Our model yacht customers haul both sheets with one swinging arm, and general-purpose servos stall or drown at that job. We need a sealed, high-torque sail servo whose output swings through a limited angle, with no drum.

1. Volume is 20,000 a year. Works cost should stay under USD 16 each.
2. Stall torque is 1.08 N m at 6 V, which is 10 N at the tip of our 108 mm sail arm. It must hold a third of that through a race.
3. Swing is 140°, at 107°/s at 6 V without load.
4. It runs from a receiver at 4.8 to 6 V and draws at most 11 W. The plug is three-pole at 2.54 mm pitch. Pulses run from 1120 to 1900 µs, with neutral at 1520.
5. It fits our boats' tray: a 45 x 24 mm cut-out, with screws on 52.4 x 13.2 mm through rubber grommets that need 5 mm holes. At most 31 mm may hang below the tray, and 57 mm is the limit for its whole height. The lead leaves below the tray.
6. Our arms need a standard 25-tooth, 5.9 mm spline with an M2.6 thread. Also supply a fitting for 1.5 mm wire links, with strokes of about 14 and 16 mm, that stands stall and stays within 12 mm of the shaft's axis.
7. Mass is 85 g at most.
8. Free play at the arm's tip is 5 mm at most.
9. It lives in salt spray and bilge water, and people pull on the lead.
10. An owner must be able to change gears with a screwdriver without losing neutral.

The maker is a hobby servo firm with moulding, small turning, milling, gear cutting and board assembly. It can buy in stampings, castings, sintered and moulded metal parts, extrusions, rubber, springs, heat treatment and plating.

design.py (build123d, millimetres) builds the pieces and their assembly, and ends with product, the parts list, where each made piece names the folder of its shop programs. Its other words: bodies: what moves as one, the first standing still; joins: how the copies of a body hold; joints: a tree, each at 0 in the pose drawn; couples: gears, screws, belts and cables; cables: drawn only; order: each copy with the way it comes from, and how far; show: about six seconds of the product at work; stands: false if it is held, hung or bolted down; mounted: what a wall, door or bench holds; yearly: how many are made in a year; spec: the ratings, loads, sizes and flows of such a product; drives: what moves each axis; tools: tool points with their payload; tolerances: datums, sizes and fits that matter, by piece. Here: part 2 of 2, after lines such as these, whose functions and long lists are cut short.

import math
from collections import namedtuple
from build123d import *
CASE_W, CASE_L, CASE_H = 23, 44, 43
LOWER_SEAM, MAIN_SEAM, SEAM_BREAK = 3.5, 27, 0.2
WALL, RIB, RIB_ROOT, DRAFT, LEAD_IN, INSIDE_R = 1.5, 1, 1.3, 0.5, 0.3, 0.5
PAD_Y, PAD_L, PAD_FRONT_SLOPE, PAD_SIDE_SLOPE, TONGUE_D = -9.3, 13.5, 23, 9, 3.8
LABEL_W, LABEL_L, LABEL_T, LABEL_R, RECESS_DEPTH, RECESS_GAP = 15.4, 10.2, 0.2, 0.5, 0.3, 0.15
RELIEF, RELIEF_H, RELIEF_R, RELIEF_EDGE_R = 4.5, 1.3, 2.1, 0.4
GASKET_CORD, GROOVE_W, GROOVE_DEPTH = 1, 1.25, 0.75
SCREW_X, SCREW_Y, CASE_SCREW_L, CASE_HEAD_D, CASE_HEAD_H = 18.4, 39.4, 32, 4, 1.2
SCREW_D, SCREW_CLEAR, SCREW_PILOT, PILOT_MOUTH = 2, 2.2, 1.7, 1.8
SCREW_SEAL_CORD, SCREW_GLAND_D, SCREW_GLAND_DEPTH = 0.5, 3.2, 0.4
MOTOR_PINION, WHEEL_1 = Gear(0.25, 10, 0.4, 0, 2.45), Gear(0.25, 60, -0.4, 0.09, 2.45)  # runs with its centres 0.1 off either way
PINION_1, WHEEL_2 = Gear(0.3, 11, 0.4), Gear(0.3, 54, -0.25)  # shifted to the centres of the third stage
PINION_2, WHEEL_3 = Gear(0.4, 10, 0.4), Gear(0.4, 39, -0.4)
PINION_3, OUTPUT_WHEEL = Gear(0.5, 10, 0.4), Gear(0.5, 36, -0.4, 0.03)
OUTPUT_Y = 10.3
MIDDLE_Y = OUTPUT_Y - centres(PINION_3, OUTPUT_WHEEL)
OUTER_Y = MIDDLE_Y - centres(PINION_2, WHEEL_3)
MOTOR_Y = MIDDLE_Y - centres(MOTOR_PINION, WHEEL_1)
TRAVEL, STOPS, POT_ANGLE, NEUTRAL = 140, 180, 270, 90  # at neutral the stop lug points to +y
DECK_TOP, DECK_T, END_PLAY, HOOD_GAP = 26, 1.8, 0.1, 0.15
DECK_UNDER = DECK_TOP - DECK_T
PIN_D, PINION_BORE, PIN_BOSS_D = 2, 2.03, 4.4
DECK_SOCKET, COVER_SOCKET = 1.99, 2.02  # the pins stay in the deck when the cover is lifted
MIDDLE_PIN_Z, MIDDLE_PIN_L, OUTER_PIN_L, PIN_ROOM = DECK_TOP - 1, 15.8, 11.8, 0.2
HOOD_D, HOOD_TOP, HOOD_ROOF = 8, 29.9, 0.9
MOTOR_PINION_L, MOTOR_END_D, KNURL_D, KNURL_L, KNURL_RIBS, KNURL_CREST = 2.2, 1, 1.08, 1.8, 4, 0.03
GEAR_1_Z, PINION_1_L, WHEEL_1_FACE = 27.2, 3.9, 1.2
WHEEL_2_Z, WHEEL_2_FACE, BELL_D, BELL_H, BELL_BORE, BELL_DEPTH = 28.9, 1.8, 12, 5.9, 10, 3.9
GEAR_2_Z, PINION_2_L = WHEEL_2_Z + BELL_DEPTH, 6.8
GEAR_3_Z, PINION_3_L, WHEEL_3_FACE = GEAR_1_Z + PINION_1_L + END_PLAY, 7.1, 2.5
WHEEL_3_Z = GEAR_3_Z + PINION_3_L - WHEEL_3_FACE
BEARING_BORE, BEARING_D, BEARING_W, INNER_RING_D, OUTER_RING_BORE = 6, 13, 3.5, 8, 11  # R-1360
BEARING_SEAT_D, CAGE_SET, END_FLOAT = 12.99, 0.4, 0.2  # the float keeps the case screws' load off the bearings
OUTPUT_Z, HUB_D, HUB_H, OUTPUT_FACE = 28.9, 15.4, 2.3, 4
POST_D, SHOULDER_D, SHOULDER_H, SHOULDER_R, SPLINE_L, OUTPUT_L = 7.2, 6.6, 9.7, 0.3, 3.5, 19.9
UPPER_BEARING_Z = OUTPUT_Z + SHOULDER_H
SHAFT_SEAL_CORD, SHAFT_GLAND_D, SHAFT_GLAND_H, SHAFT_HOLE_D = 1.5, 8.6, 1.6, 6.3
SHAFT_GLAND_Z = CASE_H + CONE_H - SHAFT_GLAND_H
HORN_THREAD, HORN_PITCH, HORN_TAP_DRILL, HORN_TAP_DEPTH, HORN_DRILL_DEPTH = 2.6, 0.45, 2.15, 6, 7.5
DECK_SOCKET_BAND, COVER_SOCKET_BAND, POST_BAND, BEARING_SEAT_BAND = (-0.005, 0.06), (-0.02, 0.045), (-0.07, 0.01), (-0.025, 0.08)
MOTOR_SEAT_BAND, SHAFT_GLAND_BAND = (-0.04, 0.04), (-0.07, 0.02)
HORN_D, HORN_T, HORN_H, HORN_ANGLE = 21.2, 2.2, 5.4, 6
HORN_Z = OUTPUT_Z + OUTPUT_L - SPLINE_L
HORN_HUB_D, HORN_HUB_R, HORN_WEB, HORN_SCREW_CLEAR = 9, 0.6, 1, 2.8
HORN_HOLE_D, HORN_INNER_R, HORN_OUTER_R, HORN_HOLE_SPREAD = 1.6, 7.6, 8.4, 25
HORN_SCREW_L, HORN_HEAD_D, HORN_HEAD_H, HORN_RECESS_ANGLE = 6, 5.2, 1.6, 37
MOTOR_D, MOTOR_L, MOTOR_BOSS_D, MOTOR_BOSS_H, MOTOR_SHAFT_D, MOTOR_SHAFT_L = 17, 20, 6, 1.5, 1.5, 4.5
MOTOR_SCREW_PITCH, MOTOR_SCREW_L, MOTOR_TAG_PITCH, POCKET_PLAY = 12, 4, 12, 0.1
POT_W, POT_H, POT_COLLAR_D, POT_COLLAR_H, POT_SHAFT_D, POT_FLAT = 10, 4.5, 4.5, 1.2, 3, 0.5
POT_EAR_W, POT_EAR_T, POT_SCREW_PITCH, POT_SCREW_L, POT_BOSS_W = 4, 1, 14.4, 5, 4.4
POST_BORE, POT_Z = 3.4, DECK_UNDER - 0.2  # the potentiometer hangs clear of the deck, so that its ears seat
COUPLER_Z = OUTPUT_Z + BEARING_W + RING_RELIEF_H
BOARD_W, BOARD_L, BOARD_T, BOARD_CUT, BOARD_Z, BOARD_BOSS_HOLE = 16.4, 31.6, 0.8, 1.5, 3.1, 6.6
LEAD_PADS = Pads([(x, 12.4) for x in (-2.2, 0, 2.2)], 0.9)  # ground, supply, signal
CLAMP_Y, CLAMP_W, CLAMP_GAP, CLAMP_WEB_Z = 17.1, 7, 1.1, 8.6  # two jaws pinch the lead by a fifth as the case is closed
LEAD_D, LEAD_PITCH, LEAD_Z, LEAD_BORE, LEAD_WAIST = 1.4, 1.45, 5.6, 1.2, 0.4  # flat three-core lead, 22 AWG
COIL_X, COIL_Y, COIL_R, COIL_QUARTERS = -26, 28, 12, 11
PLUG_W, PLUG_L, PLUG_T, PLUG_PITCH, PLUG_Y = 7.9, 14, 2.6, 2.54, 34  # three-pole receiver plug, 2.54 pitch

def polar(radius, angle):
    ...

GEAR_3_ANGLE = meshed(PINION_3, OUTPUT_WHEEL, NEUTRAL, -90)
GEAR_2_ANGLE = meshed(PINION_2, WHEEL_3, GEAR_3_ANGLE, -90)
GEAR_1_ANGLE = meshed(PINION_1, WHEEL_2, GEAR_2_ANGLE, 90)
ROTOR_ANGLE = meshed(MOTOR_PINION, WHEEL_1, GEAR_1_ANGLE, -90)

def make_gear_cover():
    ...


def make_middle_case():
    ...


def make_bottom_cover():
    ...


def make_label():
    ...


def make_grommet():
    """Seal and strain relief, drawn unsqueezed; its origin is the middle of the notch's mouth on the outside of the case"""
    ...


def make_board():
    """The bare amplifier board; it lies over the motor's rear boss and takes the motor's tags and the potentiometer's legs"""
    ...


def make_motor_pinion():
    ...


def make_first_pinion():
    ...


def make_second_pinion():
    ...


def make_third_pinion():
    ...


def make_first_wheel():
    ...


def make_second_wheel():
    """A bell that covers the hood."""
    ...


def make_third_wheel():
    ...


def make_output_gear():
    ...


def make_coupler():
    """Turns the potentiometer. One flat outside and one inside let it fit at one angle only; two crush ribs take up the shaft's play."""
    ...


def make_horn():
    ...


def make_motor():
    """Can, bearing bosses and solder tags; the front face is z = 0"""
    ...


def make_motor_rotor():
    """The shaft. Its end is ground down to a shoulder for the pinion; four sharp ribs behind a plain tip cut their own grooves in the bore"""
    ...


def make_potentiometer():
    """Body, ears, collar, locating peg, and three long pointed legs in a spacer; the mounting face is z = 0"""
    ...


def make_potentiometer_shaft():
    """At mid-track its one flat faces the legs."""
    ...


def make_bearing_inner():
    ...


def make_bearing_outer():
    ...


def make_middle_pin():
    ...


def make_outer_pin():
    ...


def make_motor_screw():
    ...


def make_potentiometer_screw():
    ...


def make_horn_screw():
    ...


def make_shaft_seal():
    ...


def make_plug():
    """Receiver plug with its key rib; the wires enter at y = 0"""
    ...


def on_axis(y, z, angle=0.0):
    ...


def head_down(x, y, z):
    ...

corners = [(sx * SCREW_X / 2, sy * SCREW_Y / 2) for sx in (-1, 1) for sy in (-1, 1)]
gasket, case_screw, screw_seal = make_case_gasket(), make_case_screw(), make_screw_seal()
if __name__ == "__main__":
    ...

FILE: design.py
    motor_screw, pot_screw = make_motor_screw(), make_potentiometer_screw()
    inner_ring, outer_ring = make_bearing_inner(), make_bearing_outer()
    assembly = Compound(children=[
        Location() * make_middle_case(),  # Middle case-1
        Location() * make_gear_cover(),  # Gear cover-1
        Location() * make_bottom_cover(),  # Bottom cover-1
        on_axis(PAD_Y, CASE_H - RECESS_DEPTH) * make_label(),  # Label-1
        *[on_axis(0, z - GROOVE_DEPTH + GASKET_CORD / 2) * gasket for z in (MAIN_SEAM, LOWER_SEAM)],  # Case gasket
        *[head_down(x, y, RELIEF_H) * case_screw for x, y in corners],  # Case screw
        *[Location((x, y, RELIEF_H + SCREW_GLAND_DEPTH / 2)) * screw_seal for x, y in corners],  # Screw seal
        on_axis(MOTOR_Y, DECK_UNDER) * make_motor(),  # Motor-1
        on_axis(MOTOR_Y, DECK_UNDER, ROTOR_ANGLE) * make_motor_rotor(),  # Motor rotor-1
        on_axis(MOTOR_Y, DECK_UNDER + MOTOR_SHAFT_L - MOTOR_PINION_L, ROTOR_ANGLE) * make_motor_pinion(),  # Motor pinion-1
        *[Location((side * MOTOR_SCREW_PITCH / 2, MOTOR_Y, DECK_TOP)) * motor_screw for side in (-1, 1)],  # Motor screw
        on_axis(MIDDLE_Y, MIDDLE_PIN_Z) * make_middle_pin(),  # Middle pin-1
        on_axis(OUTER_Y, HOOD_TOP) * make_outer_pin(),  # Outer pin-1
        on_axis(MIDDLE_Y, GEAR_1_Z, GEAR_1_ANGLE) * make_first_wheel(),  # First wheel-1
        on_axis(MIDDLE_Y, GEAR_1_Z, GEAR_1_ANGLE) * make_first_pinion(),  # First pinion-1
        on_axis(OUTER_Y, WHEEL_2_Z, GEAR_2_ANGLE) * make_second_wheel(),  # Second wheel-1
        on_axis(OUTER_Y, GEAR_2_Z, GEAR_2_ANGLE) * make_second_pinion(),  # Second pinion-1
        on_axis(MIDDLE_Y, WHEEL_3_Z, GEAR_3_ANGLE) * make_third_wheel(),  # Third wheel-1
        on_axis(MIDDLE_Y, GEAR_3_Z, GEAR_3_ANGLE) * make_third_pinion(),  # Third pinion-1
        on_axis(OUTPUT_Y, OUTPUT_Z, NEUTRAL) * make_output_gear(),  # Output gear-1
        *[on_axis(OUTPUT_Y, z) * inner_ring for z in (OUTPUT_Z, UPPER_BEARING_Z)],  # Bearing inner
        *[on_axis(OUTPUT_Y, z) * outer_ring for z in (OUTPUT_Z, UPPER_BEARING_Z)],  # Bearing outer
        on_axis(OUTPUT_Y, SHAFT_GLAND_Z + SHAFT_SEAL_CORD / 2) * make_shaft_seal(),  # Shaft seal-1
        on_axis(OUTPUT_Y, COUPLER_Z, NEUTRAL) * make_coupler(),  # Coupler-1
        on_axis(OUTPUT_Y, POT_Z) * make_potentiometer(),  # Potentiometer-1
        on_axis(OUTPUT_Y, POT_Z, NEUTRAL) * make_potentiometer_shaft(),  # Potentiometer shaft-1
        *[head_down(side * POT_SCREW_PITCH / 2, OUTPUT_Y, POT_Z - POT_H) * pot_screw for side in (-1, 1)],  # Potentiometer screw
        on_axis(0, BOARD_Z) * make_board(),  # Board-1
        on_axis(CASE_L / 2, LOWER_SEAM) * make_grommet(),  # Grommet-1
        Location((COIL_X + COIL_R, PLUG_Y, 0)) * make_plug(),  # Plug-1
        on_axis(OUTPUT_Y, HORN_Z, HORN_ANGLE) * make_horn(),  # Horn-1
        on_axis(OUTPUT_Y, HORN_Z + SPLINE_L + HORN_WEB, HORN_RECESS_ANGLE) * make_horn_screw(),  # Horn screw-1
    ])


def wire(d, colour, *points):
    return {"d": d, "finish": f"{colour} plastic", "through": [["case", list(at), list(way)] for at, way in points]}


def lead_core(k, colour):
    """One core of the flat lead: from the board through the clamp and the grommet, round the coil behind the case, into the plug."""
    (pad_x, pad_y), side = LEAD_PADS.places[k], (k - 1) * LEAD_PITCH
    fall = (LEAD_Z - PLUG_T / 2) / COIL_QUARTERS
    coil = [(Vector(COIL_X, COIL_Y, LEAD_Z - q * fall) + Vector(polar(COIL_R + side, 90 + 90 * q)), (*polar(1, 180 + 90 * q), 0)) for q in range(COIL_QUARTERS + 1)]
    return wire(LEAD_D, colour, ((pad_x, pad_y, BOARD_Z + BOARD_T), ((side - pad_x) / 3, 1, 1)), ((side, CLAMP_Y - WALL / 2, LEAD_Z), (0, 1, 0)), ((side, COIL_Y, LEAD_Z), (0, 1, 0)),
                ((-COIL_R, COIL_Y + COIL_R + side, LEAD_Z), (-1, 0, 0)), *coil, ((COIL_X + COIL_R + (k - 1) * PLUG_PITCH, PLUG_Y, PLUG_T / 2), (0, 1, 0)))


def male_thread(d, pitch, length, plain=0):
    return [{"male": True, "d": d, "pitch": pitch, "from": [0, 0, -plain], "to": [0, 0, -length]}]


def upright_hinge(name, y, z):
    return {"name": name, "type": "hinge", "on": "case", "moves": name, "at": [0, y, z], "axis": [0, 0, 1]}


def mesh(follower, driver, pinion, wheel, between):
    return {"follows": follower, "drive": driver, "ratio": -wheel.teeth / pinion.teeth, "between": between}


def from_above(*copies, travel=25):
    return {"put": list(copies), "from": [0, 0, 1], "travel": travel}


def from_below(*copies, travel=35):
    return {"put": list(copies), "from": [0, 0, -1], "travel": travel}


def seat(y, z, d, band):
    """A round seat on the case's centre line, with the band of its size."""
    return {"at": [d / 2, y, z], "size": list(band)}


STALL = 1080  # N mm at 6 V
HORN_HOLE = list(Vector(0, OUTPUT_Y, HORN_Z + HORN_H) + Vector(polar(HORN_INNER_R, HORN_ANGLE)))
BLACK = "#1d2423 plastic"
MOTOR = "brushed DC motor 17 x 20, three poles, shaft 1.5 with a knurled end of 1, 6 V, 8100 rpm, 4.1 mN m and 0.7 A at stall"
POT = f"servo potentiometer 10 mm with two ears, peg, D shaft and long legs, 5k linear, {POT_ANGLE} degrees"
BEARING = "ball bearing NMB R-1360, open, 6 x 13 x 3.5, greased, static rating 438 N"

product = {
    "name": "Sail servo",
    "yearly": 20000,
    "pieces": {
        "Gear cover": {"folder": "gear_cover", "material": "PBT-GF30", "finish": BLACK},
        "Middle case": {"folder": "middle_case", "material": "PBT-GF30", "finish": BLACK},
        "Bottom cover": {"folder": "bottom_cover", "material": "PBT-GF30", "finish": BLACK},
        "Horn": {"folder": "horn", "material": "PA6-GF30", "finish": "#2a3032 plastic"},
        "Label": {"folder": "label", "material": "PET", "finish": "#d9c06a plastic"},
        "Grommet": {"folder": "grommet", "material": "rubber NBR", "finish": "black rubber"},
        "Board": {"folder": "board", "material": "FR4", "finish": "green plastic"},
        "Motor pinion": {"folder": "motor_pinion", "material": "brass C360", "finish": "brass"},
        "First wheel": {"folder": "first_wheel", "material": "acetal (POM)", "finish": "white plastic"},
        "First pinion": {"folder": "first_pinion", "material": "brass C360", "finish": "brass"},
        "Second wheel": {"folder": "second_wheel", "material": "brass C360", "finish": "brass"},
        "Second pinion": {"folder": "second_pinion", "material": "stainless steel 420", "finish": "steel"},
        "Third wheel": {"folder": "third_wheel", "material": "alloy steel 42CrMo4", "finish": "steel"},
        "Third pinion": {"folder": "third_pinion", "material": "stainless steel 420", "finish": "steel"},
        "Output gear": {"folder": "output_gear", "material": "stainless steel 420", "finish": "stainless steel"},
        "Coupler": {"folder": "coupler", "material": "acetal (POM)", "finish": "white plastic"},
        "Motor": {"bought": MOTOR, "material": "steel", "finish": "zinc steel", "grams": 20,
                  "threads": [{"male": False, "d": SCREW_D, "pitch": 0.4, "from": [side * MOTOR_SCREW_PITCH / 2, 0, 0], "to": [side * MOTOR_SCREW_PITCH / 2, 0, -3]} for side in (-1, 1)]},
        "Motor rotor": {"bought": MOTOR, "material": "steel", "finish": "steel", "grams": 0.35},
        "Potentiometer": {"bought": POT, "material": "PBT-GF30", "finish": "black plastic", "grams": 1.2},
        "Potentiometer shaft": {"bought": POT, "material": "acetal (POM)", "finish": "black plastic", "grams": 0.2},
        "Bearing inner": {"bought": BEARING, "material": "bearing steel 100Cr6", "finish": "steel", "grams": 0.6},
        "Bearing outer": {"bought": BEARING, "material": "bearing steel 100Cr6", "finish": "steel", "grams": 1.3},
        "Middle pin": {"bought": "hardened and ground needle roller 2 x 15.8, DIN 5402", "material": "steel", "finish": "steel"},
        "Outer pin": {"bought": "hardened and ground needle roller 2 x 11.8, DIN 5402", "material": "steel", "finish": "steel"},
        "Case screw": {"bought": "pan head screw for plastics 2 x 32, cross recess, stainless", "material": "stainless steel 304", "finish": "stainless steel",
                       "threads": male_thread(SCREW_D, -0.8, CASE_SCREW_L, plain=24)},
        "Motor screw": {"bought": "pan head screw M2 x 4, cross recess, JIS B 1111, with locking patch", "material": "steel", "finish": "zinc steel",
                        "threads": male_thread(SCREW_D, 0.4, MOTOR_SCREW_L)},
        "Potentiometer screw": {"bought": "pan head screw for plastics 2 x 5, cross recess", "material": "steel", "finish": "zinc steel", "threads": male_thread(SCREW_D, -0.8, POT_SCREW_L)},
        "Horn screw": {"bought": "binding head screw M2.6 x 6, cross recess, black stainless, with locking patch", "material": "stainless steel 304", "finish": "blackened steel",
                       "threads": male_thread(HORN_THREAD, HORN_PITCH, HORN_SCREW_L)},
        "Case gasket": {"bought": "O-ring 34 x 1 NBR", "material": "rubber NBR", "finish": "black rubber"},
        "Shaft seal": {"bought": "O-ring 6 x 1.5 NBR", "material": "rubber NBR", "finish": "black rubber"},
        "Screw seal": {"bought": "O-ring 2 x 0.5 NBR", "material": "rubber NBR", "finish": "black rubber"},
        "Plug": {"bought": "servo lead plug, 3 poles, 2.54 pitch, keyed, 3 A", "material": "PA6", "finish": "black plastic", "grams": 0.6},
    },
    "bodies": {
        "case": ["Middle case-1"],
        "output": ["Output gear-1", "Coupler-1", "Potentiometer shaft-1", "Bearing outer-1", "Bearing inner-2", "Horn-1", "Horn screw-1"],
        "gear 3": ["Third pinion-1", "Third wheel-1"],
        "gear 2": ["Second pinion-1", "Second wheel-1"],
        "gear 1": ["First pinion-1", "First wheel-1"],
        "rotor": ["Motor rotor-1", "Motor pinion-1"],
    },
    "joins": [
        # Knurl, teeth and flats carry the torque here.
        ["Motor pinion-1", "Motor rotor-1", "press"],
        ["First wheel-1", "First pinion-1", "press"],
        ["Second wheel-1", "Second pinion-1", "press"],
        ["Third wheel-1", "Third pinion-1", "press"],
        ["Coupler-1", "Output gear-1", "press"],
        ["Coupler-1", "Potentiometer shaft-1", "press"],
        # Thumb-push fits that only locate: blind sockets and shoulders trap these parts
        ["Middle pin-1", "Middle case-1", "press"],
        ["Outer pin-1", "Middle case-1", "press"],
        ["Bearing outer-1", "Output gear-1", "press"],
        ["Bearing inner-1", "Middle case-1", "press"],
        ["Bearing inner-2", "Output gear-1", "press"],
        ["Bearing outer-2", "Gear cover-1", "press"],
        ["Board-1", "Motor-1", "solder"],
        ["Board-1", "Potentiometer-1", "solder"],
        ["Label-1", "Gear cover-1", "glue"],
    ],
    "tolerances": {
        "Middle case": {"features": [seat(OUTPUT_Y, OUTPUT_Z + BEARING_W / 2, BEARING_BORE, POST_BAND),
                                     seat(MIDDLE_Y, DECK_TOP, DECK_SOCKET, DECK_SOCKET_BAND),
                                     seat(OUTER_Y, HOOD_TOP + PIN_D / 2, DECK_SOCKET, DECK_SOCKET_BAND),
                                     seat(MOTOR_Y, DECK_UNDER + DECK_T / 2, MOTOR_BOSS_D, MOTOR_SEAT_BAND)]},
        "Gear cover": {"features": [seat(OUTPUT_Y, UPPER_BEARING_Z + BEARING_W / 2, BEARING_SEAT_D, BEARING_SEAT_BAND),
                                    seat(MIDDLE_Y, MIDDLE_PIN_Z + MIDDLE_PIN_L - PIN_D / 2, COVER_SOCKET, COVER_SOCKET_BAND),
                                    seat(OUTER_Y, HOOD_TOP + OUTER_PIN_L - PIN_D / 2, COVER_SOCKET, COVER_SOCKET_BAND),
                                    seat(OUTPUT_Y, SHAFT_GLAND_Z + SHAFT_GLAND_H / 2, SHAFT_GLAND_D, SHAFT_GLAND_BAND)]},
    },
    "joints": [
        {**upright_hinge("output", OUTPUT_Y, UPPER_BEARING_Z), "range": [-TRAVEL / 2, TRAVEL / 2]},  # the stop lug meets its ribs at 90 each way
        upright_hinge("gear 3", MIDDLE_Y, WHEEL_3_Z),
        upright_hinge("gear 2", OUTER_Y, GEAR_2_Z),
        upright_hinge("gear 1", MIDDLE_Y, GEAR_1_Z),
        upright_hinge("rotor", MOTOR_Y, DECK_UNDER),
    ],
    # Teeth and gear pins are greased.
    "couples": [
        mesh("gear 3", "output", PINION_3, OUTPUT_WHEEL, ["Third pinion-1", "Output gear-1"]),
        mesh("gear 2", "gear 3", PINION_2, WHEEL_3, ["Second pinion-1", "Third wheel-1"]),
        mesh("gear 1", "gear 2", PINION_1, WHEEL_2, ["First pinion-1", "Second wheel-1"]),
        mesh("rotor", "gear 1", MOTOR_PINION, WHEEL_1, ["Motor pinion-1", "First wheel-1"]),
    ],
    # Stall: 4.1 mN m x 414 x 0.9 a stage, less 3% lost in bridge and lead = 1.08 N m; a third of it may be held for good. Speed: 60 degrees in 0.56 s.
    "drives": [{"joint": "output", "by": ["Motor-1", "Motor rotor-1"], "rated": 0.36, "peak": STALL / 1000, "speed": 107, "brake": False}],
    "tools": [{"on": "Horn-1", "at": HORN_HOLE, "payload_kg": 1}],
    # Supply: one rail from the receiver, 4.8 to 6 V, by the plug and the red and black cores to the board's J1.
    # The board's regulator U2 makes 3.3 V, 3 mA, for the controller U1 and the potentiometer.
    # Command: the white core brings the 1120 to 1900 microsecond pulse to U1.
    # Motor: driven by the bridge Q1 to Q4 (4 A); its two tags are soldered through the board at J2.
    # Potentiometer: read by U1; its three legs are soldered through the board at J3.
    # There is no brake and no stop button: U1 shuts all four gates when the pulses end, and resistors hold them shut without it.
    "cables": [lead_core(k, colour) for k, colour in enumerate(("black", "red", "white"))],
    # The board comes with its lead, grommet and plug on. It drops over the tags and legs, which are then soldered from the open end
    # The potentiometer comes set to mid-track, and the output gear goes on with its stop lug toward +y.
    "order": [
        {"put": ["Middle case-1"]},
        {"group": "motor", "steps": [{"put": ["Motor-1", "Motor rotor-1"]}, from_above("Motor pinion-1")]},
        from_below("@motor"),
        from_above("Motor screw-1", "Motor screw-2"),
        from_below("Potentiometer-1", "Potentiometer shaft-1"),
        from_below("Potentiometer screw-1", "Potentiometer screw-2"),
        from_below("Board-1", "Grommet-1"),
        from_above("Middle pin-1", "Outer pin-1"),
        {"group": "gear 1", "steps": [{"put": ["First wheel-1"]}, from_above("First pinion-1")]},
        from_above("@gear 1"),
        {"group": "output", "steps": [{"put": ["Output gear-1"]}, from_below("Coupler-1"), from_below("Bearing inner-1", "Bearing outer-1")]},
        from_above("@output"),
        {"group": "gear 2", "steps": [{"put": ["Second wheel-1"]}, from_above("Second pinion-1")]},
        from_above("@gear 2"),
        {"group": "gear 3", "steps": [{"put": ["Third pinion-1"]}, from_above("Third wheel-1")]},
        from_above("@gear 3"),
        from_above("Bearing inner-2", "Bearing outer-2"),
        from_above("Case gasket-1"),
        from_above("Gear cover-1"),
        {"group": "bottom", "steps": [{"put": ["Bottom cover-1"]}, from_above("Case gasket-2"), from_below(*[f"Screw seal-{n}" for n in range(1, 5)])]},
        from_below("@bottom"),
        from_below(*[f"Case screw-{n}" for n in range(1, 5)]),
        from_above("Label-1"),
        from_above("Shaft seal-1"),
        from_above("Horn-1"),
        from_above("Horn screw-1"),
        from_above("Plug-1", travel=60),
    ],
    "show": [
        {"move": {"output": TRAVEL / 2}, "seconds": 1.2},
        {"move": {"output": -TRAVEL / 2}, "seconds": 2.2},
        {"move": {"output": 30}, "seconds": 1.6},
        {"move": {"output": 0}, "seconds": 1},
    ],
    "stands": False,
    "mounted": ["Gear cover-1"],
    "spec": {"grams": 73, "volts": 6, "watts": 11,
             "work": [{"drive": "rotor", "by": "motor", "out": "output", "travel": TRAVEL, "newtons": STALL, "rated": 4.1}],
             "loads": [{"joint": "output", "newton_metres": STALL / 1000},
                       {"on": "Horn-1", "newtons": round(STALL / HORN_INNER_R), "way": [*polar(1, HORN_ANGLE + 90), 0], "at": HORN_HOLE}]},
}
